**Sub-micro digital servo with metal gears**

**Who needs it, and why**
- Builders of small model helicopters need a fast servo to tilt the swashplate.
- We sell it as a component to kit makers and as a spare to pilots. It must drop into existing frames and linkages, and a pilot must be able to change stripped gears with hand tools.

**Performance at 6 V**
- Stall torque: 0.255 N m
- Speed: 1,130° a second without load
- Driven travel: at least 80° each way
- Lasting pushrod load: 0.55 kg at 12.5 mm radius
- Power at stall: 7.8 W at most
- Free play at the output: 1° or less

**Fit**
- Frame cut-out: 23.4 × 12.4 mm
- Mounting: four 1.6 mm screws on 28 × 6.8 mm, or two 2 mm screws 28 mm apart on the centre line
- Depth below the mounting face: 20 mm at most
- Overall height with arm and screw: 38 mm at most
- Length over the mounts: 36 mm at most
- Mass with lead and arm: 16 g at most
- Output: the common 20-tooth, 3.9 mm spline with an M2 screw
- Arm: 1 mm pushrod holes on both sides, the outermost at 12.5 mm

**Electrical**
- Supply of 4.8 to 6 V from the receiver
- Pulses of 1 to 2 ms, up to 333 Hz
- At least 140 mm of free lead, ending in a three-way 1.5 mm pitch JST ZH plug with ground in the middle

**Environment**
- −10 to 50 °C
- Random vibration of 0.04 g²/Hz
- Dry use; no water protection

**Volume, cost and making**
- 40,000 a year
- A mid-priced product: cost matters, but not ahead of speed and strength.
- We mould, machine, press and assemble electronics. Established suppliers offer castings, powder-metal parts, profiles, springs, sheet parts, coatings, motors and standard hardware.

# The design

## What the swashplate asks for

The pushrod pulls at 12.5 mm, so stall means 255 / 12.5 = 20.4 N at the arm. The lasting load is 5.4 N × 12.5 mm = 67 N mm, about a quarter of stall. The gears, shafts and stops must survive stall; the motor's heat is set by the lasting load.

The cut-out fixes the body. I take 23 × 12 mm, which leaves 0.2 mm a side. With 1 mm walls the inside is 21 × 10 mm.

## Motor and ratio

A coreless motor of 10 × 12 mm fits upright at one end. It gives 2.3 mN m at stall and 33,000 rpm at 6 V, and draws 1.3 A, or 7.8 W. A motor lying along the case would need a face gear, whose backlash then depends on the motor's lengthwise position too. Upright, all the gears are plain spur gears.

The ratio is 42/10 × 44/10 × 41/13 × 27/9 = 174.85. With 65% efficiency assumed, the output gives 2.3 × 174.85 × 0.65 = 261 N mm and turns at 33,000 / 174.85 = 189 rpm, or 1,132° a second before any drag in the train. At about 90% per mesh, the stall torques along the train are 8.7, 34 and 98 N mm before the output.

## Four meshes on two axes

Wheels of about 9 mm fill the width, so the shafts must stand in line. With an axis for each gear, the row from motor to output would grow from 10.6 to 21.4 mm. With the motor's 5 mm radius and the output wheel's 4.2 mm, that is 30.6 mm, longer than the whole cut-out.

The train therefore folds back and forth. The first and third gears run on one fixed pin, and the second runs freely on a stem below the output gear. The centre distances are 5.2 and 5.4 mm.

The first three meshes have module 0.2; at module 0.3 a 44-tooth wheel would be over 13 mm across. The last mesh has module 0.3, because it carries 255 / 4.05 = 63 N. Its output tooth, 2.5 mm wide, sees about 63 / (2.5 × 0.3 × 0.33) = 255 MPa before any notch effect. The third mesh sees more, 34 / 1.3 / (1.4 × 0.2 × 0.33) = 283 MPa; its fatigue life is to be tested. Both its members are hardened steel, as are those of the last. Pinions are shifted by +0.4 and wheels by −0.4, which strengthens the small pinions without moving the centres.

The fixed pin takes 67 N from the last mesh, 1.8 mm from its upper support on a 7.4 mm span. That gives about 90 N mm, or 0.9 GPa in a 1 mm pin, so it is a hardened dowel.

## Carrying the output

The arm pulls well above the case. At worst the upper support takes about 72 N, so a 4 × 7 × 2 mm ball bearing sits there. The lower end is the 1.6 mm stem in a plain bore of the deck, which takes at worst 44 N. Over 3.1 mm to the stem's root this gives 136 N mm, or 340 MPa. With the fillet's notch I estimate up to 580 MPa, still to be tested. The output gear is one piece of stainless 420, hardened and then ground on journal, stem and fillet.

A push on the output goes through the second gear into the deck. A pull goes through the bearing into the top cover. The two thrust gaps of 0.07 mm leave 0.14 mm of float.

## A case in four layers

An all-plastic case would be lighter, but would insulate the motor. An all-metal case would need machining for the bearing seats, stops and tabs. So only the layer round the motor is metal: an extruded 6063 sleeve, bored 10.04 mm and bonded to the can. The bottom cover, gear deck and top cover are PA6-GF30.

The deck sets all three shaft centres in one moulding. Motor and sensor are pegged and bonded under its 1 mm plate. Crush ribs on its lips centre the top cover. Four 1.2 × 20 mm screws clamp the stack, with about 3.5 mm of thread in the top cover.

## Knowing the angle, and ending the travel

A magnetic sensor on the board would be almost 10 mm from the end of the stem, and beside the motor's magnet. A hollow-rotor potentiometer under the deck fits directly on the stem instead. A leaf in its rotor grips a flat without play and lets it slide, so the sensor carries no output load.

Firmware drives 90° each way. Hard stops stand at 100°. A lug replaces three output teeth that never mesh, and meets ribs in the top cover over 1.58 mm² at a mean radius of 4.4 mm: 255 / (4.4 × 1.58) = 37 MPa at stall.

## Board, heat and lead

The 0.6 mm four-layer board lies flat under the motor and is soldered to its two terminals. Die-cut foam covers the joints. The motor's plastic end cap stands 0.5 mm proud, which keeps its steel can off the tracks.

At the full 1.3 A the stalled motor would take all of the 7.8 W allowed and leave nothing for the electronics, so firmware must hold it to 1.28 A, a limit that isn't in the model yet. After 0.5 s of stall, firmware cuts the current to 0.4 A. The winding is 6 / 1.3 = 4.6 Ω, so its heat falls from 1.28² × 4.6 = 7.5 W to 0.4² × 4.6 = 0.74 W. In proportion, 0.4 A still gives about 78 N mm, above the lasting 67.

The flat lead has three 0.9 mm cores and about 165 mm of free length. A TPE relief behind the end wall takes its tugs. Three folded wires join board and potentiometer; none crosses the moving joint.

## Making 40,000 a year

The volume pays for moulds for the case, the relief and the nylon horn. The three reduction gears are metal injection moulded in 42CrMo4, then sized in the bore and hardened. Each pinion starts directly on its wheel, with no run-out for a hob; cutting them would mean two pieces and a pressed joint. The output gear is moulded the same way, with spline, lug and stem in one. The motor pinion is parted from drawn brass pinion wire.

Motor, potentiometer, bearing, pin, screws, washer and plug are bought.

## Assembly and a gear change

The pinion is pressed on the motor with the shaft backed through the end cap. Pin, potentiometer and motor go into the deck, and that group is bonded into the sleeve. The gears then stack from above with grease, followed by the top cover with its bearing. The board, with lead and relief on, is soldered from below; pad, bottom cover and screws follow. Horn, washer and horn screw come last.

For a gear change, the horn and four screws come off and the top cover lifts away with its bearing. The motor is bonded in and soldered to the board, so a burnt motor means a new servo.

## Check against the brief

- **Stall torque 0.255 N m:** 0.257 calculated, as the 1.28 A limit takes 261 N mm down to 261 × 1.28 / 1.3 = 257; only 1% over and resting on the assumed efficiency; to be tested.
- **Speed 1,130° a second:** 1,132 calculated without drag, so a miss is likely: drag of 0.2% of the motor's stall torque uses up the margin. A faster motor or lower ratio would cost power or torque that isn't there. Before release the train must lose less, or the buyer be asked about the speed.
- **Travel 80° each way:** met, 90°.
- **Lasting 0.55 kg:** covered by the 0.4 A limit; motor temperature at 50 °C to be tested.
- **Stall power 7.8 W:** missed as modelled, 6 × 1.3 + 0.06 = 7.86. The motor, held to 1.28 A, would take 6 × 1.28 = 7.68 W and the electronics 6 × 0.01 = 0.06 W, or 7.74; that limit must be added and tested.
- **Play 1°:** missed. The teeth give 0.5°, and all bores together bring it to an estimated 1.5°. Before release the play in the bores must at least halve, as 0.5 + 1.0 / 2 = 1.0°, with nothing to spare on an estimate; whether closer sizing in gears, deck and top cover holds that without binding has to be tried and the play measured, and it adds cost. The model doesn't have this change yet and still has the looser bores.
- **Cut-out and mounting holes:** the body and the holes fit, but the soft relief stands out 3.5 mm and must bend through the cut-out; to be tried on a frame.
- **Depth 20 mm:** met, 17.7.
- **Height 38 mm:** met, 33.7.
- **Length 36 mm:** met, 32.
- **Mass 16 g:** 13.4 g budgeted; to be weighed.
- **Spline, M2 screw and arm holes:** met, with 20 teeth on 3.9 mm, an M2 thread, and 1 mm holes out to 12.5 mm on both sides.
- **Lead and plug:** met for length, 165 mm against 140, and pattern, ZH with ground in the middle. The plug is rated 1 A, so the 1.3 A stall exceeds it for up to 0.5 s. This stays open: its maker must approve such peaks, or the buyer another plug.
- **Supply and pulses:** to be tested with the firmware.
- **Temperature and vibration:** to be tested.
- **Gear change with hand tools:** met for the four steel gears, with a cross-head driver and a hex key; missed for the brass pinion, which is pressed on the bonded motor. A motor that comes out would lose the bond that cools it, so before release I ask the buyer whether a stripped pinion may mean a new servo.
- **Cost:** not costed.

Two more weak spots remain. The fine teeth have a contact ratio of 1.45 as drawn, but an estimated 1.05 under lasting load at the tolerance limits. The lower value at stall must be worked out before release; below 1, the shaft centres need closer limits. Along parts of the board's edge round the motor the sleeve is only 0.1 mm above it, so no tracks may run there.

design.py (build123d, millimetres) builds the pieces and their assembly, and ends with product, the parts list, where each made piece names the folder of its shop programs. Its other words: bodies: what moves as one, the first standing still; joins: how the copies of a body hold; joints: a tree, each at 0 in the pose drawn; stops: copies that meet at the end of a range; couples: gears, screws, belts and cables; cables: drawn only; order: each copy with the way it comes from, and how far; show: about six seconds of the product at work; part_of: the larger machine; yearly: how many are made in a year; spec: the ratings, loads, sizes and flows of such a product; drives: what moves each axis; tools: tool points with their payload; tolerances: datums, sizes and fits that matter, by piece. Part 1 of 2:

FILE: design.py
"""Sub-micro digital servo with metal gears: a four-layer case, a coreless motor, four spur meshes and a double horn."""

from math import acos, asin, copysign, cos, hypot, pi, radians, sin, tan
from typing import NamedTuple

from build123d import *


# Case: bottom cover, sleeve, gear deck and top cover, one on the other
LENGTH, WIDTH, CORNER_R = 23, 12, 1
SLEEVE_Z, DECK_Z, TOP_Z, ROOF_Z = 3, 13, 17, 26
WALL, FLOOR_R = 1, 0.3  # the case's wall, and its radius at a floor
DRAFT = 0.5
SEAM, BASE_R = 0.1, 0.35  # broken edge at each joint of the case, and the round edge of its underside
SCREW_X, SCREW_Y = 10.1, 4.6
SCREW_D, SCREW_L, SCREW_PITCH = 1.2, 20, 0.3
SCREW_HEAD_D, SCREW_HEAD_H = 2.4, 0.8
SCREW_HOLE_D, SCREW_PILOT_D, SCREW_PILOT_DEPTH = 1.35, 1.02, 4.4
POST, POST_R = 2.8, 1.1  # corner posts round the screws, from the outside
POST_X, POST_Y = LENGTH / 2 - POST, WIDTH / 2 - POST
HEAD_RECESS, HEAD_RECESS_H = 2.7, 0.8
LEDGE, LEDGE_Z = 0.7, 2  # ledges that roof the heads' recesses, clear of the board
LIP_T, LIP_H, LIP_LEAD = 0.7, 0.7, 0.3
SLEEVE_PLAY, COVER_PLAY = 0.15, 0.1  # a side, between the lips and the next layer
LIP_END_X = POST_X + 0.2  # the outer lips run into the posts
SLEEVE_LIPS = [(0.6, 2.4), (6.8, LIP_END_X)]  # the bottom cover's, from and to along the side walls
DECK_LIPS = [(4.6, 6.4)]  # the deck's in the sleeve, where the motor sets it lengthwise
COVER_LIPS = [(-LIP_END_X, -7.2), (2, 3.2), (7.7, LIP_END_X)]  # clear of the wheels
CRUSH_R, CRUSH = 0.25, 0.03  # ribs on those lips, and how tight they are: they centre the top cover however the two mouldings shrink

# Top cover
ROOF_END_Z, ROOF_FLAT, ROOF_BLEND_R = 24.4, (-6.2, 3.6), 3
COVE_R, COVE_Y, COVE_EDGE_R = 2.8, 7.1, 0.2
COVE_PATH = [(-12.5, 25.7), (-7, 26.45), (-2, 27.1), (3, 27.45), (7.5, 27.1), (12.5, 25.7)]  # x and height of the cove's centre
BOSS_D, BOSS_Z, BOSS_HOLE_D, BOSS_BLEND_R = 8.6, 27.1, 4.3, 0.2
LABEL_X, LABEL_SIZE, LABEL_DEPTH = -3.2, (5, 8.2), 0.1
TAB_SPAN, TAB_W, TAB_R, TAB_DRAFT = 32, 11.9, 2, 2
TAB_LOW_Z, TAB_PARTING_Z, TAB_HIGH_Z = 17.7, 18.7, 20.6
MOUNT_X, MOUNT_Y, MOUNT_D = 14, 3.4, 1.8
MOUNT_MOUTH_D, MOUNT_RECESS_D, MOUNT_RECESS_H = 3.2, 2.6, 1.3
KEYHOLE_D, KEYHOLE_THROAT, KEYHOLE_MOUTH = 2.4, 1.4, 1.9


class Gear(NamedTuple):
    """Involute spur teeth of 20 degrees; top and foot are addendum and dedendum in modules."""

    module: float
    teeth: int
    shift: float
    top: float
    foot: float = 1.35

    @property
    def pitch_r(self):
        return self.module * self.teeth / 2

    @property
    def tip_r(self):
        return self.pitch_r + self.module * (self.top + self.shift)

    @property
    def root_r(self):
        return self.pitch_r + self.module * (self.shift - self.foot)


# Gear train, 174.9 to 1; the fine teeth are long, for a contact ratio of 1.45, or 1.24 with all play taken up
PRESSURE_ANGLE, BACKLASH = 20, 0.012
ROOT_RISE = 0.55  # modules from the root to where its full round meets the flanks, at the least
MOTOR_PINION = Gear(0.2, 10, 0.4, 0.95)
WHEELS = {1: Gear(0.2, 42, -0.4, 1.05), 2: Gear(0.2, 44, -0.4, 1.05), 3: Gear(0.2, 41, -0.4, 1.05)}
PINIONS = {1: Gear(0.2, 10, 0.4, 0.95), 2: Gear(0.2, 13, 0.4, 0.95), 3: Gear(0.3, 9, 0.4, 0.9, 1.25)}
OUTPUT_WHEEL = Gear(0.3, 27, -0.4, 1, 1.25)
FACE = {1: 0.8, 2: 1, 3: 1.4}
WEB, RIM = 0.6, 0.9
GEAR_HUB_R = {n: PINIONS[n].tip_r + 0.2 for n in PINIONS}
PRESS, RUN = 0.01, 0.03  # interference of the motor's brass pinion, and the play of a plain bore
WHEEL_GAP, END_FLOAT = 0.3, 0.07  # between two wheels, and at each thrust face
BORE_LEAD = 0.15

# Shafts on the long centre line
OUTPUT_X = 5.5
PIN_X = OUTPUT_X - OUTPUT_WHEEL.pitch_r - PINIONS[3].pitch_r
MOTOR_X = PIN_X - WHEELS[1].pitch_r - MOTOR_PINION.pitch_r

# Motor
MOTOR_D, MOTOR_L, MOTOR_SHAFT_D, MOTOR_SHAFT_L = 10, 12, 1, 2.4
MOTOR_NOSE_D, MOTOR_NOSE_H = 3.5, 0.7
MAGNET_D, MAGNET_L = 7.4, 9
CAP_D, CAP_H, CAP_PROUD = 9, 1.2, 0.5  # the plastic end cap stands proud of the can, so that no steel meets the board
MOTOR_PIN_D, MOTOR_PIN_L, MOTOR_PINS = 0.5, 0.9, [(-2.8, -1.7), (-2.8, 1.7)]
MOTOR_KEYS, MOTOR_KEY_H = [(0, -3), (-3, 0), (0, 3)], 0.6  # holes in its face, which take the deck's pegs one way only
PEG_D, PEG_PLAY = 1, 0.08
MOTOR_BORE_D, MOTOR_LEAD_IN = 10.04, 0.3
MOTOR_PINION_L, MOTOR_PINION_LEAD = 1.4, 0.1
RIB_T, RIB_GAP = 1, 4.4  # curved ribs that hold the can
RIB_RELIEF_X, RIB_RELIEF, RIB_RELIEF_H = -1.2, (9.8, 5), 0.4  # a slot cuts them back over the board's tracks

# Board and pad
BOARD_Z, BOARD_T = 2.3, 0.6
BOARD_X0, BOARD_X1, BOARD_W, BOARD_R = -10.25, 9.7, 9.5, 0.5
TONGUE_W, BOARD_SEAT_X = 5.2, 7.2  # its end in the cable relief, and where its seats in the bottom cover begin
BOARD_PLAY, MOTOR_HOLE_D = 0.2, 0.75
PAD_SIZE, PAD_R, PAD_X, PAD_T = (3.3, 4.4), 0.8, -8.45, 1.5
PAD_LAND_H, PAD_LAND_RIM = 0.2, 0.2

# Levels in the gearbox
PLATE_Z = BOARD_Z + BOARD_T + MOTOR_L  # the deck's plate lies on the motor
PIN_D, PIN_L, PIN_BOSS_D, PIN_BOSS_H = 1, 10, 2.8, 0.2
PIN_SEAT_D, PIN_TOP_D, PIN_END_ROOM = 0.99, 1.03, 0.35  # a light press in the deck, and a slip fit in the top cover, which shuts it in
GEAR_Z = {1: PLATE_Z + WALL + PIN_BOSS_H + END_FLOAT}
GEAR_Z[2] = GEAR_Z[1] + FACE[1] + WHEEL_GAP
GEAR_Z[3] = GEAR_Z[2] + FACE[2] + WHEEL_GAP
OUTPUT_Z, OUTPUT_FACE = GEAR_Z[3] + FACE[3] + WHEEL_GAP, 2.5
PINION_TOP_Z = {1: GEAR_Z[3] - END_FLOAT, 2: OUTPUT_Z - END_FLOAT, 3: OUTPUT_Z + OUTPUT_FACE + 0.15}
GEAR_L = {n: PINION_TOP_Z[n] - GEAR_Z[n] for n in PINIONS}

# Potentiometer with a hollow rotor, which takes the output's angle and none of its load
POT_SIZE, POT_R, POT_H = (7.8, 7.8), 2, 2.4
POT_PLAY, POT_RIB = 0.1, (1.45, 4, 1.2)
POT_PEGS, POT_PEG_H = [(-2.5, -2.5), (-2.5, 2.5)], 1
ROTOR_D, ROTOR_FLANGE, ROTOR_SUNK, ROTOR_FLOAT = 3.4, (5.2, 0.6), 0.3, 0.15
ROTOR_LEAF_T, ROTOR_GRIP = 0.3, 0.04  # the flat of its bore is a leaf, drawn so far into the stem that it presses on
POT_TAG_X, POT_TAG_PITCH, POT_TAG_L = 2.8, 1.8, 1.3

# The output gear's stem carries the second gear, runs in the deck
STEM_D, STEM_FILLET, STEM_FLAT, STEM_LEAD = 1.6, 0.25, 0.5, 0.25
STEM_END_Z = PLATE_Z - POT_H + 0.2
THRUST_BOSS_D, THRUST_BOSS_BACK, PILOT_H = 5.2, 0.4, 0.3  # the deck's boss under the second gear, cut back for the first wheel
GEAR_BORE = {1: PIN_D + RUN, 2: STEM_D + RUN, 3: PIN_D + RUN}

# Output gear and bearing
BEARING_BORE, BEARING_D, BEARING_W, BEARING_RING_D = 4, 7, 2, 4.8  # MR74
BEARING_TOP_Z = BOSS_Z - 0.9
BEARING_Z = BEARING_TOP_Z - BEARING_W
JOURNAL_D, HUB_D = 3.99, 4.8  # a slip fit in the inner ring, and the shoulder under it
SEAT_D, SEAT_RELIEF = 7.04, 0.15  # and the room over the inner ring
SEAT_RIBS, SEAT_RIB_R, SEAT_GRIP_D = 8, 0.4, 6.92  # crush ribs that grip the outer ring
SPLINE_D, SPLINE_ROOT_D, SPLINE_TEETH = 3.9, 3.5, 20  # the 20-tooth micro servo spline
SPLINE_Z, SPLINE_TOP_Z = 27.2, 30
THREAD_D, THREAD_PITCH, THREAD_DEPTH, TAP_DRILL_DEPTH = 2, 0.4, 3.8, 4.8  # M2
TRAVEL, STALL_TORQUE = 90, 0.255  # degrees each way, and N m at 6 V
STOP_ANGLE = TRAVEL + 10  # past the 3.4 degrees of braking from full speed and the sensor's 4.4 of error
LUG_R, LUG_TOP_Z = 4.75, 23.6  # the stop lug
LUG_HALF_ANGLE = 1.5 * 360 / OUTPUT_WHEEL.teeth  # it takes the place of three teeth that never mesh
STOP_T, STOP_CLEAR = 1.4, 0.17  # the top cover's stops: their thickness, and their room to wheel and bearing

# Horn, its screw and washer
HORN_Z, HORN_TOP_Z, HORN_HUB_D = 27.9, 31.9, 6
HORN_SPAN, HORN_TIP_R, HORN_T = 29.2, 1.9, 1.8
HORN_HOLE_D, HORN_HOLE_PITCH, HORN_HOLES, HORN_REACH = 1, 2, 4, 12.5
HORN_BLEND_R = 0.5
HORN_SCREW_L, HORN_SCREW_HOLE_D, HORN_GRIP = 5, 2.2, 0.04  # and by how much its socket is tight
BUTTON_D, BUTTON_H, BUTTON_KEY = 4, 1.5, 1.5
WASHER_D, WASHER_BORE, WASHER_T = 4.5, 2.2, 0.3

# Lead, relief and plug
CORE_D, LEAD_Z = 0.9, 1.65
LEAD_SLOT = (3 * CORE_D - 0.1, CORE_D - 0.1)  # tight on the lead
RELIEF_SQUEEZE = 0.3  # by which the sleeve presses the relief's neck on the lead
RELIEF_END_X, RELIEF_SIZE, RELIEF_NECK_W = 15, (4.8, 2.1), 4
RELIEF_EAR_W, RELIEF_EAR_T, RELIEF_MOUTH_W = 4.9, 1.3, 3.2
RELIEF_FLANGE_W, RELIEF_FLANGE_Z, RELIEF_GRIP = 6.2, SLEEVE_Z + 1.3, 0.1  # behind the sleeve's wall; its slot grips the board's end
RELIEF_Z = LEAD_Z - RELIEF_SIZE[1] / 2
LEAD_PAD_X, LEAD_PAD_PITCH = 8.1, 1.4
POT_PAD_X, POT_WIRE_D, POT_WIRE_BEND_R, POT_WIRE_FOLD_X = 8.2, 0.5, 1.8, 1.6
PLUG_PITCH, PLUG_SIZE, PLUG_FLANGE = 1.5, (5, 5, 2.2), (0.7, 6, 2.8)  # JST ZH, three ways
CONTACT_SIZE = (4, 1, 1.2)
PLUG_X = 66
LEAD_PATH = [  # x, height and heading
    (RELIEF_END_X, LEAD_Z, (1, 0, 0)),
    (22, 1.6, (1, 0, 0.08)),
    (32.5, 3.8, (1, 0, 0.35)),
    (42.5, 8.8, (1, 0, 0.63)),
    (53, 17.5, (1, 0, 1.1)),
    (70, 32, (1, 0, 0.6)),
    (90, 37, (1, 0, 0)),
    (107, 19, (0, 0, -1)),
    (90, 1.6, (-1, 0, 0)),
    (PLUG_X + 8, 1.5, (-1, 0, 0)),
]

ON_BASE = (Align.CENTER, Align.CENTER, Align.MIN)
HANGING = (Align.CENTER, Align.CENTER, Align.MAX)
INNER_L, INNER_W = LENGTH - 2 * WALL, WIDTH - 2 * WALL
SCREW_PLACES = [(sx * SCREW_X, sy * SCREW_Y) for sx in (-1, 1) for sy in (-1, 1)]


def level(z):
    return Plane.XY.offset(z)


def polar(r, angle):
    return r * cos(angle), r * sin(angle)


# Outlines that several pieces share


def case_outline(z):
    with BuildSketch(level(z)) as outline:
        RectangleRounded(LENGTH, WIDTH, CORNER_R)
    return outline.sketch


def post_outlines(z, ledge=0):
    with BuildSketch(level(z)) as posts:
        with GridLocations(LENGTH, WIDTH, 2, 2):
            RectangleRounded(2 * (POST + ledge), 2 * (POST + ledge), POST_R + ledge)
    return posts.sketch


def room_outline(z, ledge=0):
    """The inside of the case: a wall all round and a post in each corner."""
    with BuildSketch(level(z)) as room:
        Rectangle(INNER_L, INNER_W)
        add(post_outlines(0, ledge), mode=Mode.SUBTRACT)
    return room.sketch


def pocket(floor_z, depth, ledge=0):
    """What a core forms in a layer of the case: from a floor with rounded edges, upward or downward."""
    with BuildPart() as room:
        extrude(room_outline(floor_z, ledge), depth)
        fillet(room.edges().group_by(Axis.Z)[0 if depth > 0 else -1], FLOOR_R)
    return room.part


def lip_section(x, foot_z, joint_z, play):
    """Both locating lips across the case at x: from foot_z along the side walls, and past the joint with a lead-in."""
    way = 1 if joint_z > foot_z else -1
    wall, face, tip = INNER_W / 2, INNER_W / 2 - play, joint_z + way * LIP_H
    back = face - LIP_T
    with BuildSketch(Plane.YZ.offset(x)) as section:
        with BuildLine():
            toe, heel = (back - FLOOR_R, foot_z), (back, foot_z + way * FLOOR_R)
            Polyline(toe, (wall + 0.2, foot_z), (wall + 0.2, joint_z), (face, joint_z), (face, tip - way * LIP_LEAD), (face - LIP_LEAD / 2, tip), (back, tip), heel)
            TangentArc(toe, heel, tangent=(1, 0))
        make_face()
        mirror(about=Plane.YZ)
    return section.sketch


def lips(spans, foot_z, joint_z, play):
    """Locating lips along both side walls; past the joint they keep their play from the next layer's posts too."""
    with BuildPart() as part:
        for start, end in spans:
            extrude(lip_section(start, foot_z, joint_z, play), end - start, dir=(1, 0, 0))
        extrude(post_outlines(joint_z, play), copysign(LIP_H, joint_z - foot_z), mode=Mode.SUBTRACT)
    return part.part


def tooth_outline(gear, z=0):
    """All teeth of a gear, with one tooth on +x, and a full round in each root."""
    alpha = radians(PRESSURE_ANGLE)
    base_r, pitch = gear.pitch_r * cos(alpha), 2 * pi / gear.teeth
    thickness = gear.module * (pi / 2 + 2 * gear.shift * tan(alpha)) - BACKLASH

    def half_angle(r):
        roll = acos(min(base_r / r, 1))
        return thickness / (2 * gear.pitch_r) + tan(alpha) - alpha - tan(roll) + roll

    start_r = max(base_r, gear.root_r + ROOT_RISE * gear.module)
    radii = [start_r, start_r + 0.4 * (gear.tip_r - start_r), gear.tip_r]
    foot, tip = half_angle(start_r), half_angle(gear.tip_r)
    with BuildSketch(level(z)) as outline:
        with BuildLine():
            for middle in (k * pitch for k in range(gear.teeth)):
                for side in (-1, 1):
                    ThreePointArc(*[polar(r, middle + side * half_angle(r)) for r in radii])
                Line(polar(gear.tip_r, middle - tip), polar(gear.tip_r, middle + tip))
                ThreePointArc(polar(start_r, middle + foot), polar(gear.root_r, middle + pitch / 2), polar(start_r, middle + pitch - foot))
        make_face()
    return outline.sketch


def spline_outline(z, play=0):
    pitch = 2 * pi / SPLINE_TEETH
    corners = [(SPLINE_ROOT_D, -0.4), (SPLINE_D, -0.12), (SPLINE_D, 0.12), (SPLINE_ROOT_D, 0.4)]
    with BuildSketch(level(z)) as outline:
        Polygon(*[polar((d + play) / 2, (k + part) * pitch) for k in range(SPLINE_TEETH) for d, part in corners], align=None)
    return outline.sketch


def pegs(x, places, height):
    """Pegs under the deck's plate, which clock the unit at x."""
    with BuildPart() as part:
        with Locations(*[(x + dx, y, PLATE_Z) for dx, y in places]):
            Cylinder(PEG_D / 2, height, align=HANGING)
        chamfer(part.edges().group_by(Axis.Z)[0], BORE_LEAD)
    return part.part


# Case


def make_bottom_cover():
    with BuildPart() as cover:
        extrude(case_outline(0), SLEEVE_Z)
        chamfer(cover.edges().group_by(Axis.Z)[-1], SEAM)
        fillet(cover.edges().group_by(Axis.Z)[0], BASE_R)
        add(pocket(WALL, SLEEVE_Z, LEDGE), mode=Mode.SUBTRACT)
        extrude(room_outline(LEDGE_Z), SLEEVE_Z, mode=Mode.SUBTRACT)
        add(lips(SLEEVE_LIPS, WALL, SLEEVE_Z, SLEEVE_PLAY))
        # Two seats carry the board's free end
        with Locations(*[(BOARD_SEAT_X, side * (POST_Y + 0.8), WALL) for side in (-1, 1)]):
            Box(LIP_END_X - BOARD_SEAT_X + 0.3, 1.4, BOARD_Z - WALL, align=(Align.MIN, Align.CENTER, Align.MIN))
        # A land squeezes the foam pad
        with Locations((PAD_X - PAD_LAND_RIM, 0, WALL)):
            Box(*[size + 4 * PAD_LAND_RIM for size in PAD_SIZE], PAD_LAND_H, align=ON_BASE)
        # A recess in each corner takes the screw's head
        with BuildSketch():
            with GridLocations(LENGTH, WIDTH, 2, 2):
                RectangleRounded(2 * HEAD_RECESS, 2 * HEAD_RECESS, SCREW_HEAD_D / 2)
        extrude(amount=HEAD_RECESS_H, mode=Mode.SUBTRACT)
        with Locations(*SCREW_PLACES):
            Hole(SCREW_HOLE_D / 2)
        # Notch for the neck of the cable relief
        with Locations((INNER_L / 2, 0, RELIEF_Z)):
            Box(WALL, RELIEF_NECK_W, SLEEVE_Z, align=(Align.MIN, Align.CENTER, Align.MIN), mode=Mode.SUBTRACT)
        with Locations((INNER_L / 2, 0, WALL)):
            Box(2 * FLOOR_R, RELIEF_NECK_W, SLEEVE_Z, align=(Align.MAX, Align.CENTER, Align.MIN), mode=Mode.SUBTRACT)
    return cover.part


def sleeve_hollow(bore_d):
    """The sleeve's one void: the motor's bore, open between two curved ribs to the bay of the electronics."""
    rib_r = MOTOR_D / 2 + RIB_T
    with BuildSketch() as hollow:
        add(room_outline(0))
        with Locations((MOTOR_X, 0)):
            Rectangle(LENGTH, WIDTH, align=(Align.MAX, Align.CENTER), mode=Mode.SUBTRACT)
            Circle(rib_r, mode=Mode.SUBTRACT)
        fillet(hollow.vertices().group_by(Axis.X)[0], 0.4)
        with Locations((MOTOR_X, 0)):
            Circle(bore_d / 2)
            Rectangle(rib_r + 1, RIB_GAP, align=(Align.MIN, Align.CENTER))
    return hollow.sketch


def make_sleeve():
    with BuildPart() as sleeve:
        extrude(case_outline(0), DECK_Z - SLEEVE_Z)
        extrude(sleeve_hollow(MOTOR_BORE_D), DECK_Z - SLEEVE_Z, mode=Mode.SUBTRACT)
        with Locations(*SCREW_PLACES):
            Hole(SCREW_HOLE_D / 2)
        # Lead-in for the motor
        with Locations((MOTOR_X, 0, DECK_Z - SLEEVE_Z)):
            Cone(MOTOR_BORE_D / 2, MOTOR_BORE_D / 2 + MOTOR_LEAD_IN, MOTOR_LEAD_IN, align=HANGING, mode=Mode.SUBTRACT)
        # The ribs stand back from the board's tracks
        with BuildSketch():
            with Locations((RIB_RELIEF_X, 0)):
                SlotOverall(*RIB_RELIEF, rotation=90)
        extrude(amount=RIB_RELIEF_H, mode=Mode.SUBTRACT)
    return sleeve.part


def thrust_boss():
    """Lengthens the stem's bearing, and takes a push on the output by way of the second gear, whose hub its rim pilots."""
    foot, face, pilot_r = PLATE_Z + WALL, GEAR_Z[2] - END_FLOAT, GEAR_HUB_R[2] + 0.2
    with BuildPart() as boss:
        with BuildSketch(Plane.XZ):
            Polygon((0, foot), (THRUST_BOSS_D / 2 + 0.05, foot), (THRUST_BOSS_D / 2, face + PILOT_H), (pilot_r + 0.05, face + PILOT_H), (pilot_r, face), (0, face), align=None)
        revolve(axis=Axis.Z)
        split(bisect_by=Plane.YZ.offset(-THRUST_BOSS_BACK))
    return boss.part


def gear_deck(stock=0):
    """Stock is left for sizing in the bore in which the output's stem runs."""
    plate_top, stem_r = PLATE_Z + WALL, (STEM_D + RUN) / 2
    rib_x, rib_y, lip_y = POST_X + CRUSH - CRUSH_R, INNER_W / 2 + CRUSH - CRUSH_R, INNER_W / 2 - COVER_PLAY - LIP_T / 2
    with BuildPart() as deck:
        extrude(case_outline(DECK_Z), TOP_Z - DECK_Z, taper=DRAFT)
        chamfer(deck.edges().group_by(Axis.Z)[-1] + deck.edges().group_by(Axis.Z)[0], SEAM)
        add(pocket(plate_top, TOP_Z - plate_top), mode=Mode.SUBTRACT)
        add(pocket(PLATE_Z, DECK_Z - PLATE_Z), mode=Mode.SUBTRACT)
        with Locations((MOTOR_X, 0, PLATE_Z)):
            Cylinder(MOTOR_D / 2 + 0.1, PLATE_Z - DECK_Z, align=HANGING, mode=Mode.SUBTRACT)
        add(lips(DECK_LIPS, PLATE_Z, DECK_Z, SLEEVE_PLAY))
        add(lips(COVER_LIPS, plate_top, TOP_Z, COVER_PLAY))
        # Crush ribs against the top cover's posts and side walls
        with Locations((0, 0, TOP_Z + LIP_H - LIP_LEAD)):
            for x, y in ((rib_x, lip_y), (rib_x - 0.4, rib_y)):
                with GridLocations(2 * x, 2 * y, 2, 2):
                    Cylinder(CRUSH_R, LIP_H - LIP_LEAD, align=HANGING)
                    Cone(CRUSH_R, CRUSH_R - LIP_LEAD / 2, LIP_LEAD - 0.05, align=ON_BASE)
        # Seats of gear pin and motor nose, and the bearing of the output's stem, each with its lead-in
        with Locations((PIN_X, 0, plate_top)):
            Cylinder(PIN_BOSS_D / 2, PIN_BOSS_H, align=ON_BASE)
            fillet(deck.edges(Select.LAST).filter_by(GeomType.CIRCLE).sort_by(Axis.Z)[0], FLOOR_R / 2)
        with Locations((PIN_X, 0, plate_top + PIN_BOSS_H)):
            CounterSinkHole(PIN_SEAT_D / 2, PIN_D / 2 + 0.1, counter_sink_angle=60)
        with Locations(Plane((MOTOR_X, 0, PLATE_Z), z_dir=(0, 0, -1))):
            CounterSinkHole((MOTOR_NOSE_D + RUN) / 2, MOTOR_NOSE_D / 2 + 0.25, counter_sink_angle=80)
        with Locations((OUTPUT_X, 0)):
            add(thrust_boss())
        with Locations((OUTPUT_X, 0, GEAR_Z[2] - END_FLOAT)):
            CounterSinkHole(stem_r - stock, stem_r + BORE_LEAD, counter_sink_angle=60)
        add(pegs(MOTOR_X, MOTOR_KEYS, MOTOR_KEY_H - 0.1))
        add(pegs(OUTPUT_X, POT_PEGS, POT_PEG_H))
        # The gear pin stands on a rib between motor and potentiometer
        with Locations((OUTPUT_X - POT_SIZE[0] / 2 - POT_PLAY, 0, PLATE_Z)):
            Box(*POT_RIB, align=(Align.MAX, Align.CENTER, Align.MAX))
        with Locations(*SCREW_PLACES):
            Hole(SCREW_HOLE_D / 2)
    return deck.part


def make_gear_deck():
    return gear_deck()


def roof_profile(inset=0):
    """The top cover from the side: a ramp over the motor, a level roof, and an arch behind the output."""
    end, roof, low = LENGTH / 2, ROOF_Z - inset, ROOF_END_Z - inset
    with BuildSketch(Plane.XZ) as profile:
        with BuildLine():
            ramp = FilletPolyline((-end, low), (ROOF_FLAT[0], roof), (ROOF_FLAT[1], roof), radius=ROOF_BLEND_R)
            TangentArc((ROOF_FLAT[1], roof), (end, low), tangent=(1, 0))
            Polyline((end, low), (end, TOP_Z), (-end, TOP_Z), (-end, low))
        make_face()
        if not inset:
            fillet(profile.vertices().filter_by_position(Axis.Y, low - 0.01, low + 0.01), 0.35)
    return profile.sketch


def cove_sections(side, inset=0):
    """Circles along the arch that scoops out one long edge of the roof."""
    with BuildSketch(*[Plane((x, side * COVE_Y, z), x_dir=(0, side, 0), z_dir=(1, 0, 0)) for x, z in COVE_PATH]) as circles:
        Circle(COVE_R + inset)
    return circles.sketch.faces().sort_by(Axis.X)


def stop_outlines(z, inner_r):
    """The two stops on the top cover's side walls, from inner_r outward. The output's lug meets each with its whole flank."""
    with BuildSketch(Plane((OUTPUT_X, 0, z))) as stops:
        with PolarLocations(inner_r, 1, STOP_ANGLE + LUG_HALF_ANGLE):
            Rectangle(WIDTH / 2 + WALL - inner_r, STOP_T, align=(Align.MIN, Align.MIN))
        mirror(about=Plane.XZ)
    return stops.sketch


def top_cover_room():
    """What the top cover's core forms: the gear room, less bearing seat, pin boss and stops."""
    thrust_z = PINION_TOP_Z[3] + END_FLOAT
    with BuildPart() as room:
        with BuildSketch(level(TOP_Z)):
            Rectangle(INNER_L, INNER_W)
        extrude(amount=ROOF_Z - TOP_Z, taper=DRAFT)
        extrude(roof_profile(WALL), WIDTH, both=True, mode=Mode.INTERSECT)
        for side in (-1, 1):
            loft(cove_sections(side, WALL), mode=Mode.SUBTRACT)
        ceiling = room.edges().filter_by_position(Axis.Z, ROOF_END_Z - 2 * WALL, ROOF_Z)
        fillet([e for e in ceiling if abs(e.center().X) > POST_X or abs(e.center().Y) > POST_Y], FLOOR_R)
        extrude(post_outlines(TOP_Z), ROOF_Z - TOP_Z, taper=-DRAFT, mode=Mode.SUBTRACT)
        with Locations((OUTPUT_X, 0, BEARING_Z)):
            Cylinder(BEARING_D / 2 + WALL, BEARING_W, align=ON_BASE, mode=Mode.SUBTRACT)
        with BuildSketch(level(thrust_z)):
            with Locations((PIN_X, 0)):
                Circle(PIN_BOSS_D / 2)
        extrude(amount=ROOF_Z - thrust_z, mode=Mode.SUBTRACT)
        # Each stop reaches in over the output wheel, and down beside it
        for z, clear_r in ((thrust_z, BEARING_D / 2), (OUTPUT_Z + 0.1, OUTPUT_WHEEL.tip_r)):
            extrude(stop_outlines(z, clear_r + STOP_CLEAR), ROOF_Z - z, dir=(0, 0, 1), mode=Mode.SUBTRACT)
        with BuildSketch(Plane.XZ.shift_origin((OUTPUT_X, 0, 0))):
            with BuildLine():
                seat_r, ring_r = SEAT_D / 2, BEARING_D / 2 - 0.6
                Polyline((0, BEARING_Z - 0.1), (seat_r + 0.12, BEARING_Z - 0.1), (seat_r, BEARING_Z + 0.2), (seat_r, BEARING_TOP_Z), (ring_r, BEARING_TOP_Z), (ring_r, BEARING_TOP_Z + SEAT_RELIEF), (0, BEARING_TOP_Z + SEAT_RELIEF), close=True)
            make_face()
        revolve(axis=Axis((OUTPUT_X, 0, 0), (0, 0, 1)))
        with Locations((OUTPUT_X, 0, BEARING_Z + 0.5)):
            with PolarLocations(SEAT_GRIP_D / 2 + SEAT_RIB_R, SEAT_RIBS, 180 / SEAT_RIBS):
                Cylinder(SEAT_RIB_R, BEARING_W, align=ON_BASE, mode=Mode.SUBTRACT)
                Cone(SEAT_RIB_R - 0.1, SEAT_RIB_R, 0.3, align=HANGING, mode=Mode.SUBTRACT)
        with Locations((PIN_X, 0, thrust_z)):
            Cylinder(PIN_TOP_D / 2, PLATE_Z + PIN_L + PIN_END_ROOM - thrust_z, align=ON_BASE)
            Cone(PIN_TOP_D / 2 + BORE_LEAD, PIN_TOP_D / 2, 0.3, align=ON_BASE)
    return room.part


def tab_outline():
    """Both mounting tabs at their parting line, each with its keyhole."""
    end = TAB_SPAN / 2
    with BuildSketch(level(TAB_PARTING_Z)) as outline:
        RectangleRounded(TAB_SPAN, TAB_W, TAB_R)
        with PolarLocations(MOUNT_X, 2):
            Circle(KEYHOLE_D / 2, mode=Mode.SUBTRACT)
            Polygon((0, -KEYHOLE_THROAT / 2), (1.2, -KEYHOLE_THROAT / 2), (end - MOUNT_X, -KEYHOLE_MOUTH / 2), (end - MOUNT_X, KEYHOLE_MOUTH / 2), (1.2, KEYHOLE_THROAT / 2), (0, KEYHOLE_THROAT / 2), align=None, mode=Mode.SUBTRACT)
    return outline.sketch


def make_top_cover():
    mounts = [(sx * MOUNT_X, sy * MOUNT_Y, TAB_HIGH_Z) for sx in (-1, 1) for sy in (-1, 1)]
    with BuildPart() as tabs:
        extrude(tab_outline(), TAB_HIGH_Z - TAB_PARTING_Z, taper=TAB_DRAFT)
        extrude(tab_outline(), TAB_LOW_Z - TAB_PARTING_Z, taper=TAB_DRAFT)
        fillet(tabs.faces().sort_by(Axis.Z)[-1].edges(), 0.25)
        with Locations(*mounts):
            CounterBoreHole(MOUNT_D / 2, MOUNT_RECESS_D / 2, MOUNT_RECESS_H)
            CounterSinkHole(MOUNT_D / 2, MOUNT_MOUTH_D / 2, counter_sink_angle=80)
    with BuildPart() as cover:
        extrude(case_outline(TOP_Z), ROOF_Z - TOP_Z + 1, taper=DRAFT)
        chamfer(cover.edges().group_by(Axis.Z)[0], SEAM)
        extrude(roof_profile(), WIDTH, both=True, mode=Mode.INTERSECT)
        for side in (-1, 1):
            loft(cove_sections(side), mode=Mode.SUBTRACT)
        fillet(cover.faces().filter_by(GeomType.BSPLINE).edges(), COVE_EDGE_R)
        # Boss round the output
        with BuildSketch(level(BOSS_Z)):
            with Locations((OUTPUT_X, 0)):
                Circle(BOSS_D / 2)
        extrude(amount=BEARING_Z - BOSS_Z, taper=-2 * DRAFT)
        foot = cover.edges(Select.LAST).filter_by(GeomType.LINE, reverse=True).filter_by_position(Axis.Z, BEARING_Z, BOSS_Z - 0.5)
        fillet([e for e in foot if all(hypot((e @ t).X - OUTPUT_X, (e @ t).Y) < BOSS_D / 2 + 0.1 for t in (0, 0.5, 1))], BOSS_BLEND_R)
        fillet(cover.edges().group_by(Axis.Z)[-1], 0.25)
        # Shallow field for the type label
        with BuildSketch(level(ROOF_Z)):
            with Locations((LABEL_X, 0)):
                RectangleRounded(*LABEL_SIZE, 0.3)
        extrude(amount=-LABEL_DEPTH, mode=Mode.SUBTRACT)
        add(tabs.part)
        # Blend from each tab up to the end wall
        with BuildSketch(Plane.XZ):
            with Locations((0, TAB_HIGH_Z)):
                Rectangle(LENGTH + 0.7, 0.8)
            with Locations(*[(side * (LENGTH / 2 + 0.37), TAB_HIGH_Z + 0.41) for side in (-1, 1)]):
                Circle(0.41, mode=Mode.SUBTRACT)
        extrude(amount=WIDTH / 2 - CORNER_R, both=True)
        add(top_cover_room(), mode=Mode.SUBTRACT)
        with Locations((OUTPUT_X, 0, BOSS_Z)):
            Hole(BOSS_HOLE_D / 2, BOSS_Z - BEARING_TOP_Z)
        # Pilot holes for the case screws
        with BuildSketch(level(TOP_Z)):
            with Locations(*SCREW_PLACES):
                Circle(SCREW_PILOT_D / 2)
        extrude(amount=SCREW_PILOT_DEPTH, taper=DRAFT / 2, mode=Mode.SUBTRACT)
        with Locations(*[(x, y, TOP_Z) for x, y in SCREW_PLACES]):
            Cone(SCREW_HOLE_D / 2, SCREW_PILOT_D / 2 - 0.02, SCREW_PITCH, align=ON_BASE, mode=Mode.SUBTRACT)
    return cover.part


# Gears


def make_motor_pinion():
    bore_r = (MOTOR_SHAFT_D - PRESS) / 2
    with BuildPart() as pinion:
        extrude(tooth_outline(MOTOR_PINION), MOTOR_PINION_L)
        Hole(bore_r)
        Cone(bore_r + MOTOR_PINION_LEAD, bore_r, MOTOR_PINION_LEAD, align=ON_BASE, mode=Mode.SUBTRACT)
    return pinion.part


def reduction_gear(stage, stock=0):
    """A wheel with the next pinion on top; stock is left in the bore for sizing."""
    # The bore is too small to grind, so it is broached before hardening, which moves it by about 0.002 of its 0.03 of play
    wheel, face, bore_r = WHEELS[stage], FACE[stage], GEAR_BORE[stage] / 2
    with BuildPart() as gear:
        extrude(tooth_outline(wheel), face)
        extrude(tooth_outline(PINIONS[stage], face), GEAR_L[stage] - face)
        # The wheel is recessed from below, up to its web
        with BuildSketch(Plane.XZ):
            hub_r, rim_r, depth = GEAR_HUB_R[stage], wheel.root_r - RIM, face - WEB
            Polygon((hub_r, 0), (rim_r, 0), (rim_r - depth / 4, depth), (hub_r + depth / 4, depth), align=None)
        revolve(axis=Axis.Z, mode=Mode.SUBTRACT)
        Hole(bore_r - stock)
        # The lead-in faces the way from which the shaft enters: the pin from below, the stem with its fillet from above
        with Locations(level(GEAR_L[stage]) if stage == 2 else Plane.YX):
            Cone(bore_r - stock, bore_r + BORE_LEAD, BORE_LEAD + stock, align=HANGING, mode=Mode.SUBTRACT)
    return gear.part


def make_first_gear():
    return reduction_gear(1)


def make_second_gear():
    return reduction_gear(2)


def make_third_gear():
    return reduction_gear(3)


def output_gear_blank(stock=0):
    """The output gear as sintered, before it is tapped; stock is left on the journal and the stem."""
    shoulder, spline, top = BEARING_Z - OUTPUT_Z, SPLINE_Z - OUTPUT_Z, SPLINE_TOP_Z - OUTPUT_Z
    end, key = STEM_END_Z - OUTPUT_Z, PLATE_Z - OUTPUT_Z
    journal_r, stem_r, lug = JOURNAL_D / 2 + stock, STEM_D / 2 + stock, radians(LUG_HALF_ANGLE)
    with BuildPart() as gear:
        extrude(tooth_outline(OUTPUT_WHEEL), OUTPUT_FACE)
        extrude(spline_outline(spline), top - spline)
        with BuildSketch(Plane.XZ):
            Polygon((0, OUTPUT_FACE), (HUB_D / 2, OUTPUT_FACE), (HUB_D / 2, shoulder), (journal_r, shoulder), (journal_r, spline - 0.3), (SPLINE_D / 2, spline), (0, spline), align=None)
            # Stem
            with BuildLine():
                root = (stem_r, stock - STEM_FILLET)
                Polyline((STEM_D / 2 + STEM_FILLET, 0), (0, 0), (0, end), (STEM_D / 2 - STEM_LEAD, end), (stem_r, end + 2 * (STEM_LEAD + stock)), root)
                TangentArc(root, (STEM_D / 2 + STEM_FILLET, 0), tangent=(0, 1))
            make_face()
        revolve(axis=Axis.Z)
        # Its flat, with a lead-in for the potentiometer's leaf
        with BuildSketch(Plane.XZ):
            Polygon((STEM_FLAT - BORE_LEAD, end), (STEM_D, end), (STEM_D, key), (STEM_FLAT, key), (STEM_FLAT, end + 2 * BORE_LEAD), align=None)
        extrude(amount=STEM_D, both=True, mode=Mode.SUBTRACT)
        # Stop lug
        with BuildSketch():
            with BuildLine():
                Polyline(polar(LUG_R, -lug), (0, 0), polar(LUG_R, lug))
                ThreePointArc(polar(LUG_R, -lug), (LUG_R, 0), polar(LUG_R, lug))
            make_face()
        extrude(amount=LUG_TOP_Z - OUTPUT_Z, dir=(0, 0, 1))
        with BuildSketch(Plane.XZ):
            # Lead-in for the horn
            Polygon((SPLINE_ROOT_D / 2 - 0.05, top), (SPLINE_D / 2 + 0.05, top - 0.3), (SPLINE_D / 2 + 0.05, top), align=None)
            # The wheel is cored out from below to an even wall, outside the face that bears on the second pinion
            Polygon((GEAR_HUB_R[2], 0), (2.9, 0), (2.7, 1.4), (GEAR_HUB_R[2] + 0.2, 1.4), align=None)
        revolve(axis=Axis.Z, mode=Mode.SUBTRACT)
        with Locations((0, 0, top)):
            CounterSinkHole((THREAD_D - THREAD_PITCH) / 2, THREAD_D / 2 + 0.1, TAP_DRILL_DEPTH, 90)
    return gear.part


def make_output_gear():
    with BuildPart() as gear:
        add(output_gear_blank())
        with Locations((0, 0, SPLINE_TOP_Z - OUTPUT_Z)):
            Hole(THREAD_D / 2, THREAD_DEPTH)
    return gear.part


def make_horn():
    height, tip_y, hub_r = HORN_TOP_Z - HORN_Z, HORN_SPAN / 2 - HORN_TIP_R, HORN_HUB_D / 2
    lean, under = asin((hub_r - HORN_TIP_R) / tip_y), height - HORN_T
    root, tip = polar(hub_r, lean), (Vector(0, tip_y) + Vector(polar(HORN_TIP_R, lean)))
    with BuildPart() as horn:
        with BuildSketch(level(height)):
            with BuildLine():
                RadiusArc((hub_r, 0), root, -hub_r)
                Line(root, tip)
                RadiusArc(tip, (0, HORN_SPAN / 2), -HORN_TIP_R)
                mirror(about=Plane.YZ)
                mirror(about=Plane.XZ)
            make_face()
        extrude(amount=height, dir=(0, 0, -1))
        fillet(horn.edges().group_by(Axis.Z)[-1], 0.35)
        # Under the arms stands the hub, which blends into them
        with BuildSketch(Plane.XZ) as below:
            Polygon((hub_r - 0.2, 0), (HORN_SPAN, 0), (HORN_SPAN, under), (hub_r - 0.05, under), (hub_r - 0.05, 0.15), align=None)
            fillet(below.vertices().group_by(Axis.Y)[-1].sort_by(Axis.X)[0], HORN_BLEND_R)
        revolve(axis=Axis.Z, mode=Mode.SUBTRACT)
        # Socket for the 20-tooth spline, a push fit with a lead-in
        extrude(spline_outline(0, -HORN_GRIP), SPLINE_TOP_Z - HORN_Z, mode=Mode.SUBTRACT)
        Cone(SPLINE_D / 2 + 0.1, SPLINE_ROOT_D / 2 - 0.05, 0.35, align=ON_BASE, mode=Mode.SUBTRACT)
        Hole(HORN_SCREW_HOLE_D / 2)
        # Holes for the pushrod
        with Locations(*[(0, side * (HORN_REACH - k * HORN_HOLE_PITCH)) for side in (-1, 1) for k in range(HORN_HOLES)]):
            Hole(HORN_HOLE_D / 2)
    return horn.part


# Electrics


def make_control_board():
    with BuildPart() as board:
        extrude(board_outline(), BOARD_T)
        with Locations(*[(MOTOR_X + x, y) for x, y in MOTOR_PINS]):
            Hole(MOTOR_HOLE_D / 2)
    return board.part


def board_outline():
    """Corners and sides are cut back for the posts and lips of the bottom cover, and a tongue goes into the cable relief."""
    post_x, post_y = POST_X - BOARD_PLAY, POST_Y - BOARD_PLAY
    lip_y, side = INNER_W / 2 - SLEEVE_PLAY - LIP_T - BOARD_PLAY, BOARD_W / 2
    (a, b), (c, _) = SLEEVE_LIPS
    a, b, c = a - BOARD_PLAY - 0.1, b + BOARD_PLAY + 0.1, c - BOARD_PLAY - 0.1
    half = [(BOARD_X0, post_y), (-post_x, post_y), (-post_x, side), (a, side), (a, lip_y), (b, lip_y), (b, side), (c, side), (c, lip_y), (post_x, lip_y), (post_x, TONGUE_W / 2), (BOARD_X1, TONGUE_W / 2)]
    inside = [half[k] for k in (1, 4, 5, 8, 10)]
    with BuildSketch() as outline:
        Polygon(*[(x, -y) for x, y in half], *half[::-1], align=None)
        fillet([v for v in outline.vertices() if any(hypot(v.X - x, abs(v.Y) - y) < 0.01 for x, y in inside)], BOARD_R)
    return outline.sketch


def make_insulating_pad():
    with BuildPart() as pad:
        with BuildSketch():
            RectangleRounded(*PAD_SIZE, PAD_R)
        extrude(amount=PAD_T)
    return pad.part


def relief_mouth():
    """What is open toward the board in the cable relief: the slot for its tongue, and under that the way of the lead."""
    rear = INNER_L / 2 - RELIEF_EAR_T
    with BuildPart() as mouth:
        with Locations((rear, 0, BOARD_Z)):
            Box(BOARD_X1 - rear, TONGUE_W, BOARD_T - RELIEF_GRIP, align=(Align.MIN, Align.CENTER, Align.MIN))
            Box(RELIEF_EAR_T, RELIEF_MOUTH_W, BOARD_Z - WALL, align=(Align.MIN, Align.CENTER, Align.MAX))
    return mouth.part


def make_cable_relief():
    inner, outer = INNER_L / 2, LENGTH / 2
    width, height = RELIEF_SIZE
    with BuildPart() as relief:
        # Snout
        with BuildSketch(Plane.YZ.offset(outer)):
            with Locations((0, LEAD_Z)):
                RectangleRounded(width, height, 0.5)
        extrude(amount=RELIEF_END_X - outer)
        fillet(relief.edges().group_by(Axis.X)[-1], 0.25)
        # Flange behind the walls of cover and sleeve, with a lead-in between the sleeve's posts
        with Locations((inner, 0, LEDGE_Z)):
            Box(RELIEF_EAR_T, RELIEF_FLANGE_W, RELIEF_FLANGE_Z - LEDGE_Z, align=(Align.MAX, Align.CENTER, Align.MIN))
            chamfer(relief.edges().group_by(Axis.Z)[-1], 0.25)
            # Ears between the cover's ledges
            Box(RELIEF_EAR_T, RELIEF_EAR_W, LEDGE_Z - WALL - FLOOR_R, align=(Align.MAX, Align.CENTER, Align.MAX))
        # Neck in the notch of the bottom cover
        with Locations((inner, 0, RELIEF_Z)):
            Box(WALL, RELIEF_NECK_W, SLEEVE_Z + RELIEF_SQUEEZE - RELIEF_Z, align=(Align.MIN, Align.CENTER, Align.MIN))
        add(relief_mouth(), mode=Mode.SUBTRACT)
        with BuildSketch(Plane.YZ.offset(inner)):
            with Locations((0, LEAD_Z)):
                SlotOverall(*LEAD_SLOT)
        extrude(amount=RELIEF_END_X - inner, mode=Mode.SUBTRACT)
    return relief.part


# Bought parts


def make_motor_can():
    """The front face lies on z = 0."""
    with BuildPart() as can:
        Cylinder(MOTOR_D / 2, MOTOR_L - CAP_PROUD, align=HANGING)
        fillet(can.edges().group_by(Axis.Z)[-1], 0.4)
        chamfer(can.edges().group_by(Axis.Z)[0], 0.2)
        with Locations(*MOTOR_KEYS):
            Hole((PEG_D + PEG_PLAY) / 2, MOTOR_KEY_H)
        Cylinder(MOTOR_NOSE_D / 2, MOTOR_NOSE_H, align=ON_BASE)
        # Air gap round the magnet, and the room of commutator and end cap
        with BuildSketch(Plane.XZ):
            Polygon((0, -MOTOR_L), (CAP_D / 2, -MOTOR_L), (CAP_D / 2, -0.6), (MAGNET_D / 2, -0.6), (MAGNET_D / 2, -MAGNET_L), (0, -MAGNET_L), align=None)
        revolve(axis=Axis.Z, mode=Mode.SUBTRACT)
        Hole((MOTOR_SHAFT_D + RUN) / 2)
    return can.part


def make_motor_end_cap():
    """Open over the shaft's end, so that an anvil can back it while the pinion is pressed on."""
    with BuildPart() as cap:
        Cylinder(CAP_D / 2, CAP_H, align=ON_BASE)
        chamfer(cap.edges().group_by(Axis.Z)[0], 0.2)
        Hole((MOTOR_SHAFT_D + RUN) / 2)
        with Locations(*MOTOR_PINS):
            Hole(MOTOR_PIN_D / 2)
    return cap.part


def make_motor_terminal():
    with BuildPart() as terminal:
        Cylinder(MOTOR_PIN_D / 2, MOTOR_PIN_L + CAP_H, align=ON_BASE)
    return terminal.part


def make_motor_rotor():
    with BuildPart() as rotor:
        with Locations((0, 0, MOTOR_SHAFT_L)):
            Cylinder(MOTOR_SHAFT_D / 2, MOTOR_SHAFT_L + MOTOR_L - CAP_PROUD, align=HANGING)
        chamfer(rotor.edges().group_by(Axis.Z)[-1], 0.1)
        # The self-supporting winding: a cup on the commutator's disc
        with Locations((0, 0, -MAGNET_L - 0.9)):
            Cylinder(MOTOR_D / 2 - 0.7, MAGNET_L - 0.2, align=ON_BASE)
        with BuildSketch(level(-MAGNET_L - 0.2)):
            Circle(MAGNET_D / 2 + 0.2)
            Circle(MOTOR_SHAFT_D / 2, mode=Mode.SUBTRACT)
        extrude(amount=MAGNET_L, mode=Mode.SUBTRACT)
    return rotor.part


def make_potentiometer_body():
    """The face that lies against the deck is on z = 0."""
    with BuildPart() as body:
        with BuildSketch():
            RectangleRounded(*POT_SIZE, POT_R)
        extrude(amount=-POT_H)
        chamfer(body.edges().group_by(Axis.Z)[-1], 0.2)
        Hole((ROTOR_D + ROTOR_FLOAT) / 2)
        with Locations((0, 0, -POT_H / 2)):
            Cylinder((ROTOR_FLANGE[0] + ROTOR_FLOAT) / 2, ROTOR_FLANGE[1] + 2 * RUN, mode=Mode.SUBTRACT)
        with Locations(*POT_PEGS):
            Hole((PEG_D + PEG_PLAY) / 2, POT_PEG_H + 0.3)
        with Locations(*[(POT_TAG_X, k * POT_TAG_PITCH, -POT_H) for k in (-1, 0, 1)]):
            Box(0.25, 0.8, POT_TAG_L, align=HANGING)
    return body.part

def make_potentiometer_rotor():
    """Its middle lies on z = 0. It slides on the stem with about 3 N, and the leaf leaves no play."""
    height, flat = POT_H - 2 * ROTOR_SUNK, STEM_FLAT - ROTOR_GRIP
    with BuildPart() as rotor:
        Cylinder(ROTOR_D / 2, height)
        Cylinder(ROTOR_FLANGE[0] / 2, ROTOR_FLANGE[1])
        with BuildSketch():
            Circle(STEM_D / 2)
            with Locations((flat, 0)):
                Rectangle(STEM_D, STEM_D, align=(Align.MIN, Align.CENTER), mode=Mode.SUBTRACT)
            with Locations((flat + ROTOR_LEAF_T, 0)):
                Rectangle(0.2, 2, align=(Align.MIN, Align.CENTER))
        extrude(amount=height, both=True, mode=Mode.SUBTRACT)
    return rotor.part


def make_bearing_inner_ring():
    with BuildPart() as ring:
        Cylinder(BEARING_RING_D / 2, BEARING_W, align=ON_BASE)
        Hole(BEARING_BORE / 2)
    return ring.part


def make_bearing_outer_ring():
    inner_r, ring_r, outer_r = BEARING_RING_D / 2 + 0.02, BEARING_D / 2 - 0.4, BEARING_D / 2
    with BuildPart() as ring:
        with BuildSketch(Plane.XZ):
            with Locations((0, BEARING_W / 2)):
                with Locations((ring_r, 0)):
                    Rectangle(outer_r - ring_r, BEARING_W, align=(Align.MIN, Align.CENTER))
                    Rectangle(ring_r - inner_r, BEARING_W - 0.4, align=(Align.MAX, Align.CENTER))
        revolve(axis=Axis.Z)
    return ring.part


def make_gear_pin():
    with BuildPart() as pin:
        Cylinder(PIN_D / 2, PIN_L, align=ON_BASE)
        chamfer(pin.edges().filter_by(GeomType.CIRCLE), 0.1)
    return pin.part


def make_case_screw():
    with BuildPart() as screw:
        Cylinder(SCREW_HEAD_D / 2, SCREW_HEAD_H, align=ON_BASE)
        fillet(screw.edges().group_by(Axis.Z)[-1], 0.25)
        Cylinder(SCREW_D / 2, SCREW_L, align=HANGING)
        chamfer(screw.edges().group_by(Axis.Z)[0], 0.2)
        # Cross recess
        with Locations((0, 0, SCREW_HEAD_H)):
            for turn in (0, 90):
                Box(1.3, 0.3, 0.45, rotation=(0, 0, turn), align=HANGING, mode=Mode.SUBTRACT)
    return screw.part


def make_horn_screw():
    r, rim = BUTTON_D / 2, 0.35
    with BuildPart() as screw:
        with BuildSketch(Plane.XZ):
            with BuildLine():
                Polyline((r, rim), (r, 0), (THREAD_D / 2, 0), (THREAD_D / 2, 0.25 - HORN_SCREW_L), (THREAD_D / 2 - 0.25, -HORN_SCREW_L), (0, -HORN_SCREW_L), (0, BUTTON_H), (r / 2, BUTTON_H))
                RadiusArc((r / 2, BUTTON_H), (r, rim), r)
            make_face()
        revolve(axis=Axis.Z)
        with BuildSketch(level(BUTTON_H)):
            RegularPolygon(BUTTON_KEY / 2, 6, major_radius=False)
        extrude(amount=-1, mode=Mode.SUBTRACT)
    return screw.part


def make_toothed_washer():
    # The twisted teeth lie flat, as under the tightened screw
    with BuildPart() as washer:
        with BuildSketch():
            Circle(WASHER_D / 2)
            Circle(WASHER_BORE / 2, mode=Mode.SUBTRACT)
            with PolarLocations(WASHER_BORE / 2, 6):
                Rectangle(1, 0.5, mode=Mode.SUBTRACT)
        extrude(amount=WASHER_T)
    return washer.part


def make_plug_housing():
    """The wires enter at x = 0 and the mouth faces +x."""
    length, width, height = PLUG_SIZE
    ways = [(0, k * PLUG_PITCH, PLUG_FLANGE[2] / 2) for k in (-1, 0, 1)]
    from_rear = (Align.MIN, Align.CENTER, Align.CENTER)
    with BuildPart() as plug:
        with Locations(ways[1]):
            Box(length, width, height, align=from_rear)
            chamfer(plug.edges().group_by(Axis.X)[-1], 0.25)
            Box(*PLUG_FLANGE, align=from_rear)
        # Two keying ribs on one side
        with Locations(*[(0, side * (width / 2 - 0.5), 0) for side in (-1, 1)]):
            Box(length - 0.5, 0.5, 0.5, align=(Align.MIN, Align.CENTER, Align.MIN))
        with Locations(*ways):
            Box(length - 0.6, *CONTACT_SIZE[1:], align=from_rear, mode=Mode.SUBTRACT)
            Box(length, 0.6, 0.6, align=from_rear, mode=Mode.SUBTRACT)
            # Window for each contact's lance
            with Locations((length / 2 + 0.5, 0, 0)):
                Box(1.2, 0.7, height, align=ON_BASE, mode=Mode.SUBTRACT)
    return plug.part


def make_plug_contact():
    with BuildPart() as contact:
        Box(*CONTACT_SIZE, align=(Align.MIN, Align.CENTER, Align.CENTER))
        with Locations(Plane.YZ.offset(CONTACT_SIZE[0])):
            Hole(0.25, 2.2)
    return contact.part


# Cables

CONTACT_X = PLUG_SIZE[0] - 0.6 - CONTACT_SIZE[0]


def lead_core(lane, way, rise, colour):
    """One core of the flat lead: from its pad under the board, along its lane, to its way in the plug."""
    y, plug_y, plug_z = lane * CORE_D, way * PLUG_PITCH, PLUG_FLANGE[2] / 2
    through = [
        ["frame", [LEAD_PAD_X, lane * LEAD_PAD_PITCH, BOARD_Z - CORE_D / 2], [1, -0.3 * lane, -0.1]],
        ["frame", [INNER_L / 2, y, LEAD_Z], [1, 0, 0]],
        *[["frame", [x, y, z], list(heading)] for x, z, heading in LEAD_PATH],
        ["frame", [PLUG_X + 4, (y + plug_y) / 2, plug_z + rise], [-1, (plug_y - y) / 4, 0]],
        ["frame", [PLUG_X, plug_y, plug_z], [-1, 0, 0]],
        ["frame", [PLUG_X - CONTACT_X, plug_y, plug_z], [-1, 0, 0]],
    ]
    return {"d": CORE_D, "finish": colour, "through": through}


def potentiometer_wire(lane, colour):
    """Folded once in the bay, so that the board can be soldered and lifted outside the sleeve."""
    y, r, pad_z = lane * POT_TAG_PITCH, POT_WIRE_BEND_R, BOARD_Z + BOARD_T
    tag_x, tag_z = OUTPUT_X + POT_TAG_X, PLATE_Z - POT_H - POT_TAG_L
    low, high = pad_z + r + 0.1, tag_z - r
    fold_x = POT_WIRE_FOLD_X + (high - low) / 2
    way = [(POT_PAD_X, pad_z, 0, 1), (POT_PAD_X - r, low, -1, 0), (fold_x, low, -1, 0), (POT_WIRE_FOLD_X, (low + high) / 2, 0, 1),
           (fold_x, high, 1, 0), (tag_x - r, high, 1, 0), (tag_x, tag_z, 0, 1)]
    return {"d": POT_WIRE_D, "finish": colour, "through": [["frame", [x, y, z], [dx, 0, dz]] for x, z, dx, dz in way]}


# The angles at which each tooth stands in a gap of its mate, with the horn across the case
FIRST_TURN = 180 / PINIONS[1].teeth
MOTOR_TURN = (180 - FIRST_TURN * WHEELS[1].teeth) / MOTOR_PINION.teeth

if __name__ == "__main__":
    case_screw, terminal, contact = make_case_screw(), make_motor_terminal(), make_plug_contact()
    motor, pot, plug = Pos(MOTOR_X, 0, PLATE_Z), Pos(OUTPUT_X, 0, PLATE_Z), Pos(PLUG_X, 0, 0) * Rot(0, 0, 180)
    assembly = Compound(children=[
        Pos(0, 0, SLEEVE_Z) * make_sleeve(),  # Sleeve-1
        Pos(0, 0, 0) * make_bottom_cover(),  # Bottom cover-1
        Pos(0, 0, 0) * make_gear_deck(),  # Gear deck-1
        Pos(0, 0, 0) * make_top_cover(),  # Top cover-1
        *[Pos(x, y, HEAD_RECESS_H) * Rot(180, 0, 0) * case_screw for x, y in SCREW_PLACES],  # Case screw
        motor * make_motor_can(),  # Motor can-1
        motor * Pos(0, 0, -MOTOR_L) * make_motor_end_cap(),  # Motor end cap-1
        *[motor * Pos(x, y, -MOTOR_L - MOTOR_PIN_L) * terminal for x, y in MOTOR_PINS],  # Motor terminal
        motor * make_motor_rotor(),  # Motor rotor-1
        motor * Pos(0, 0, MOTOR_SHAFT_L - MOTOR_PINION_L) * Rot(0, 0, MOTOR_TURN) * make_motor_pinion(),  # Motor pinion-1
        Pos(PIN_X, 0, PLATE_Z) * make_gear_pin(),  # Gear pin-1
        Pos(PIN_X, 0, GEAR_Z[1]) * Rot(0, 0, FIRST_TURN) * make_first_gear(),  # First gear-1
        Pos(OUTPUT_X, 0, GEAR_Z[2]) * make_second_gear(),  # Second gear-1
        Pos(PIN_X, 0, GEAR_Z[3]) * make_third_gear(),  # Third gear-1
        Pos(OUTPUT_X, 0, OUTPUT_Z) * make_output_gear(),  # Output gear-1
        Pos(OUTPUT_X, 0, BEARING_Z) * make_bearing_inner_ring(),  # Bearing inner ring-1
        Pos(OUTPUT_X, 0, BEARING_Z) * make_bearing_outer_ring(),  # Bearing outer ring-1
        pot * make_potentiometer_body(),  # Potentiometer body-1
        pot * Pos(0, 0, -POT_H / 2) * make_potentiometer_rotor(),  # Potentiometer rotor-1
        Pos(0, 0, BOARD_Z) * make_control_board(),  # Control board-1
        Pos(PAD_X, 0, BOARD_Z - PAD_T) * make_insulating_pad(),  # Insulating pad-1
        Pos(0, 0, 0) * make_cable_relief(),  # Cable relief-1
        Pos(OUTPUT_X, 0, HORN_Z) * make_horn(),  # Horn-1
        Pos(OUTPUT_X, 0, HORN_TOP_Z) * make_toothed_washer(),  # Toothed washer-1
        Pos(OUTPUT_X, 0, HORN_TOP_Z + WASHER_T) * make_horn_screw(),  # Horn screw-1
        plug * make_plug_housing(),  # Plug housing-1
        *[plug * Pos(CONTACT_X, k * PLUG_PITCH, PLUG_FLANGE[2] / 2) * contact for k in (-1, 0, 1)],  # Plug contact
    ])

UP, DOWN = [0, 0, 1], [0, 0, -1]
CASE_PLASTIC = {"material": "PA6-GF30", "finish": "#1b1b1d plastic"}
GEAR_STEEL = {"material": "alloy steel 42CrMo4", "finish": "blackened steel"}
MOTOR = "coreless DC motor 10 x 12, shaft 1, 6 V, 33000 rpm, stall 2.3 mN m at 1.3 A"
POTENTIOMETER = "servo potentiometer 5k linear, 220 degrees, hollow rotor for a flatted shaft 1.6"
BEARING = "ball bearing MR74, 4 x 7 x 2"
PLUG = "plug JST ZHR-3, three ways at 1.5 pitch, with crimp contacts"
CASE_SCREWS = [f"Case screw-{k}" for k in (1, 2, 3, 4)]
TERMINALS = [f"Motor terminal-{k}" for k in (1, 2)]
CONTACTS = [f"Plug contact-{k}" for k in (1, 2, 3)]

product = {
    "name": "Sub-micro digital metal gear servo",
    "yearly": 40000,
    "part_of": "model helicopter",
    "pieces": {
        "Sleeve": {"folder": "sleeve", "material": "aluminium 6063-T6", "finish": "aluminium"},
        "Bottom cover": {"folder": "bottom_cover", **CASE_PLASTIC},
        "Gear deck": {"folder": "gear_deck", **CASE_PLASTIC},
        "Top cover": {"folder": "top_cover", **CASE_PLASTIC},
        "Motor pinion": {"folder": "motor_pinion", "material": "brass C360", "finish": "brass"},
        "First gear": {"folder": "first_gear", **GEAR_STEEL},
        "Second gear": {"folder": "second_gear", **GEAR_STEEL},
        "Third gear": {"folder": "third_gear", **GEAR_STEEL},
        "Output gear": {"folder": "output_gear", "material": "stainless steel 420", "finish": "steel",
                        "threads": [{"male": False, "d": THREAD_D, "pitch": THREAD_PITCH, "from": [0, 0, SPLINE_TOP_Z - OUTPUT_Z], "to": [0, 0, SPLINE_TOP_Z - OUTPUT_Z - THREAD_DEPTH]}]},
        "Horn": {"folder": "horn", "material": "PA6", "finish": "#e9e9e7 plastic"},
        "Control board": {"folder": "control_board", "material": "FR4", "finish": "green"},
        "Insulating pad": {"folder": "insulating_pad", "material": "foam", "finish": "dark grey foam"},
        "Cable relief": {"folder": "cable_relief", "material": "TPE", "finish": "black rubber"},
        "Motor can": {"bought": MOTOR, "material": "steel, nickel plated", "finish": "nickel", "grams": 3.25},
        "Motor end cap": {"bought": MOTOR, "material": "PBT-GF30", "finish": "black plastic", "grams": 0.14},
        "Motor terminal": {"bought": MOTOR, "material": "brass, tinned", "finish": "tin", "grams": 0.0035},
        "Motor rotor": {"bought": MOTOR, "material": "copper winding on a steel shaft", "finish": "copper", "grams": 0.5},
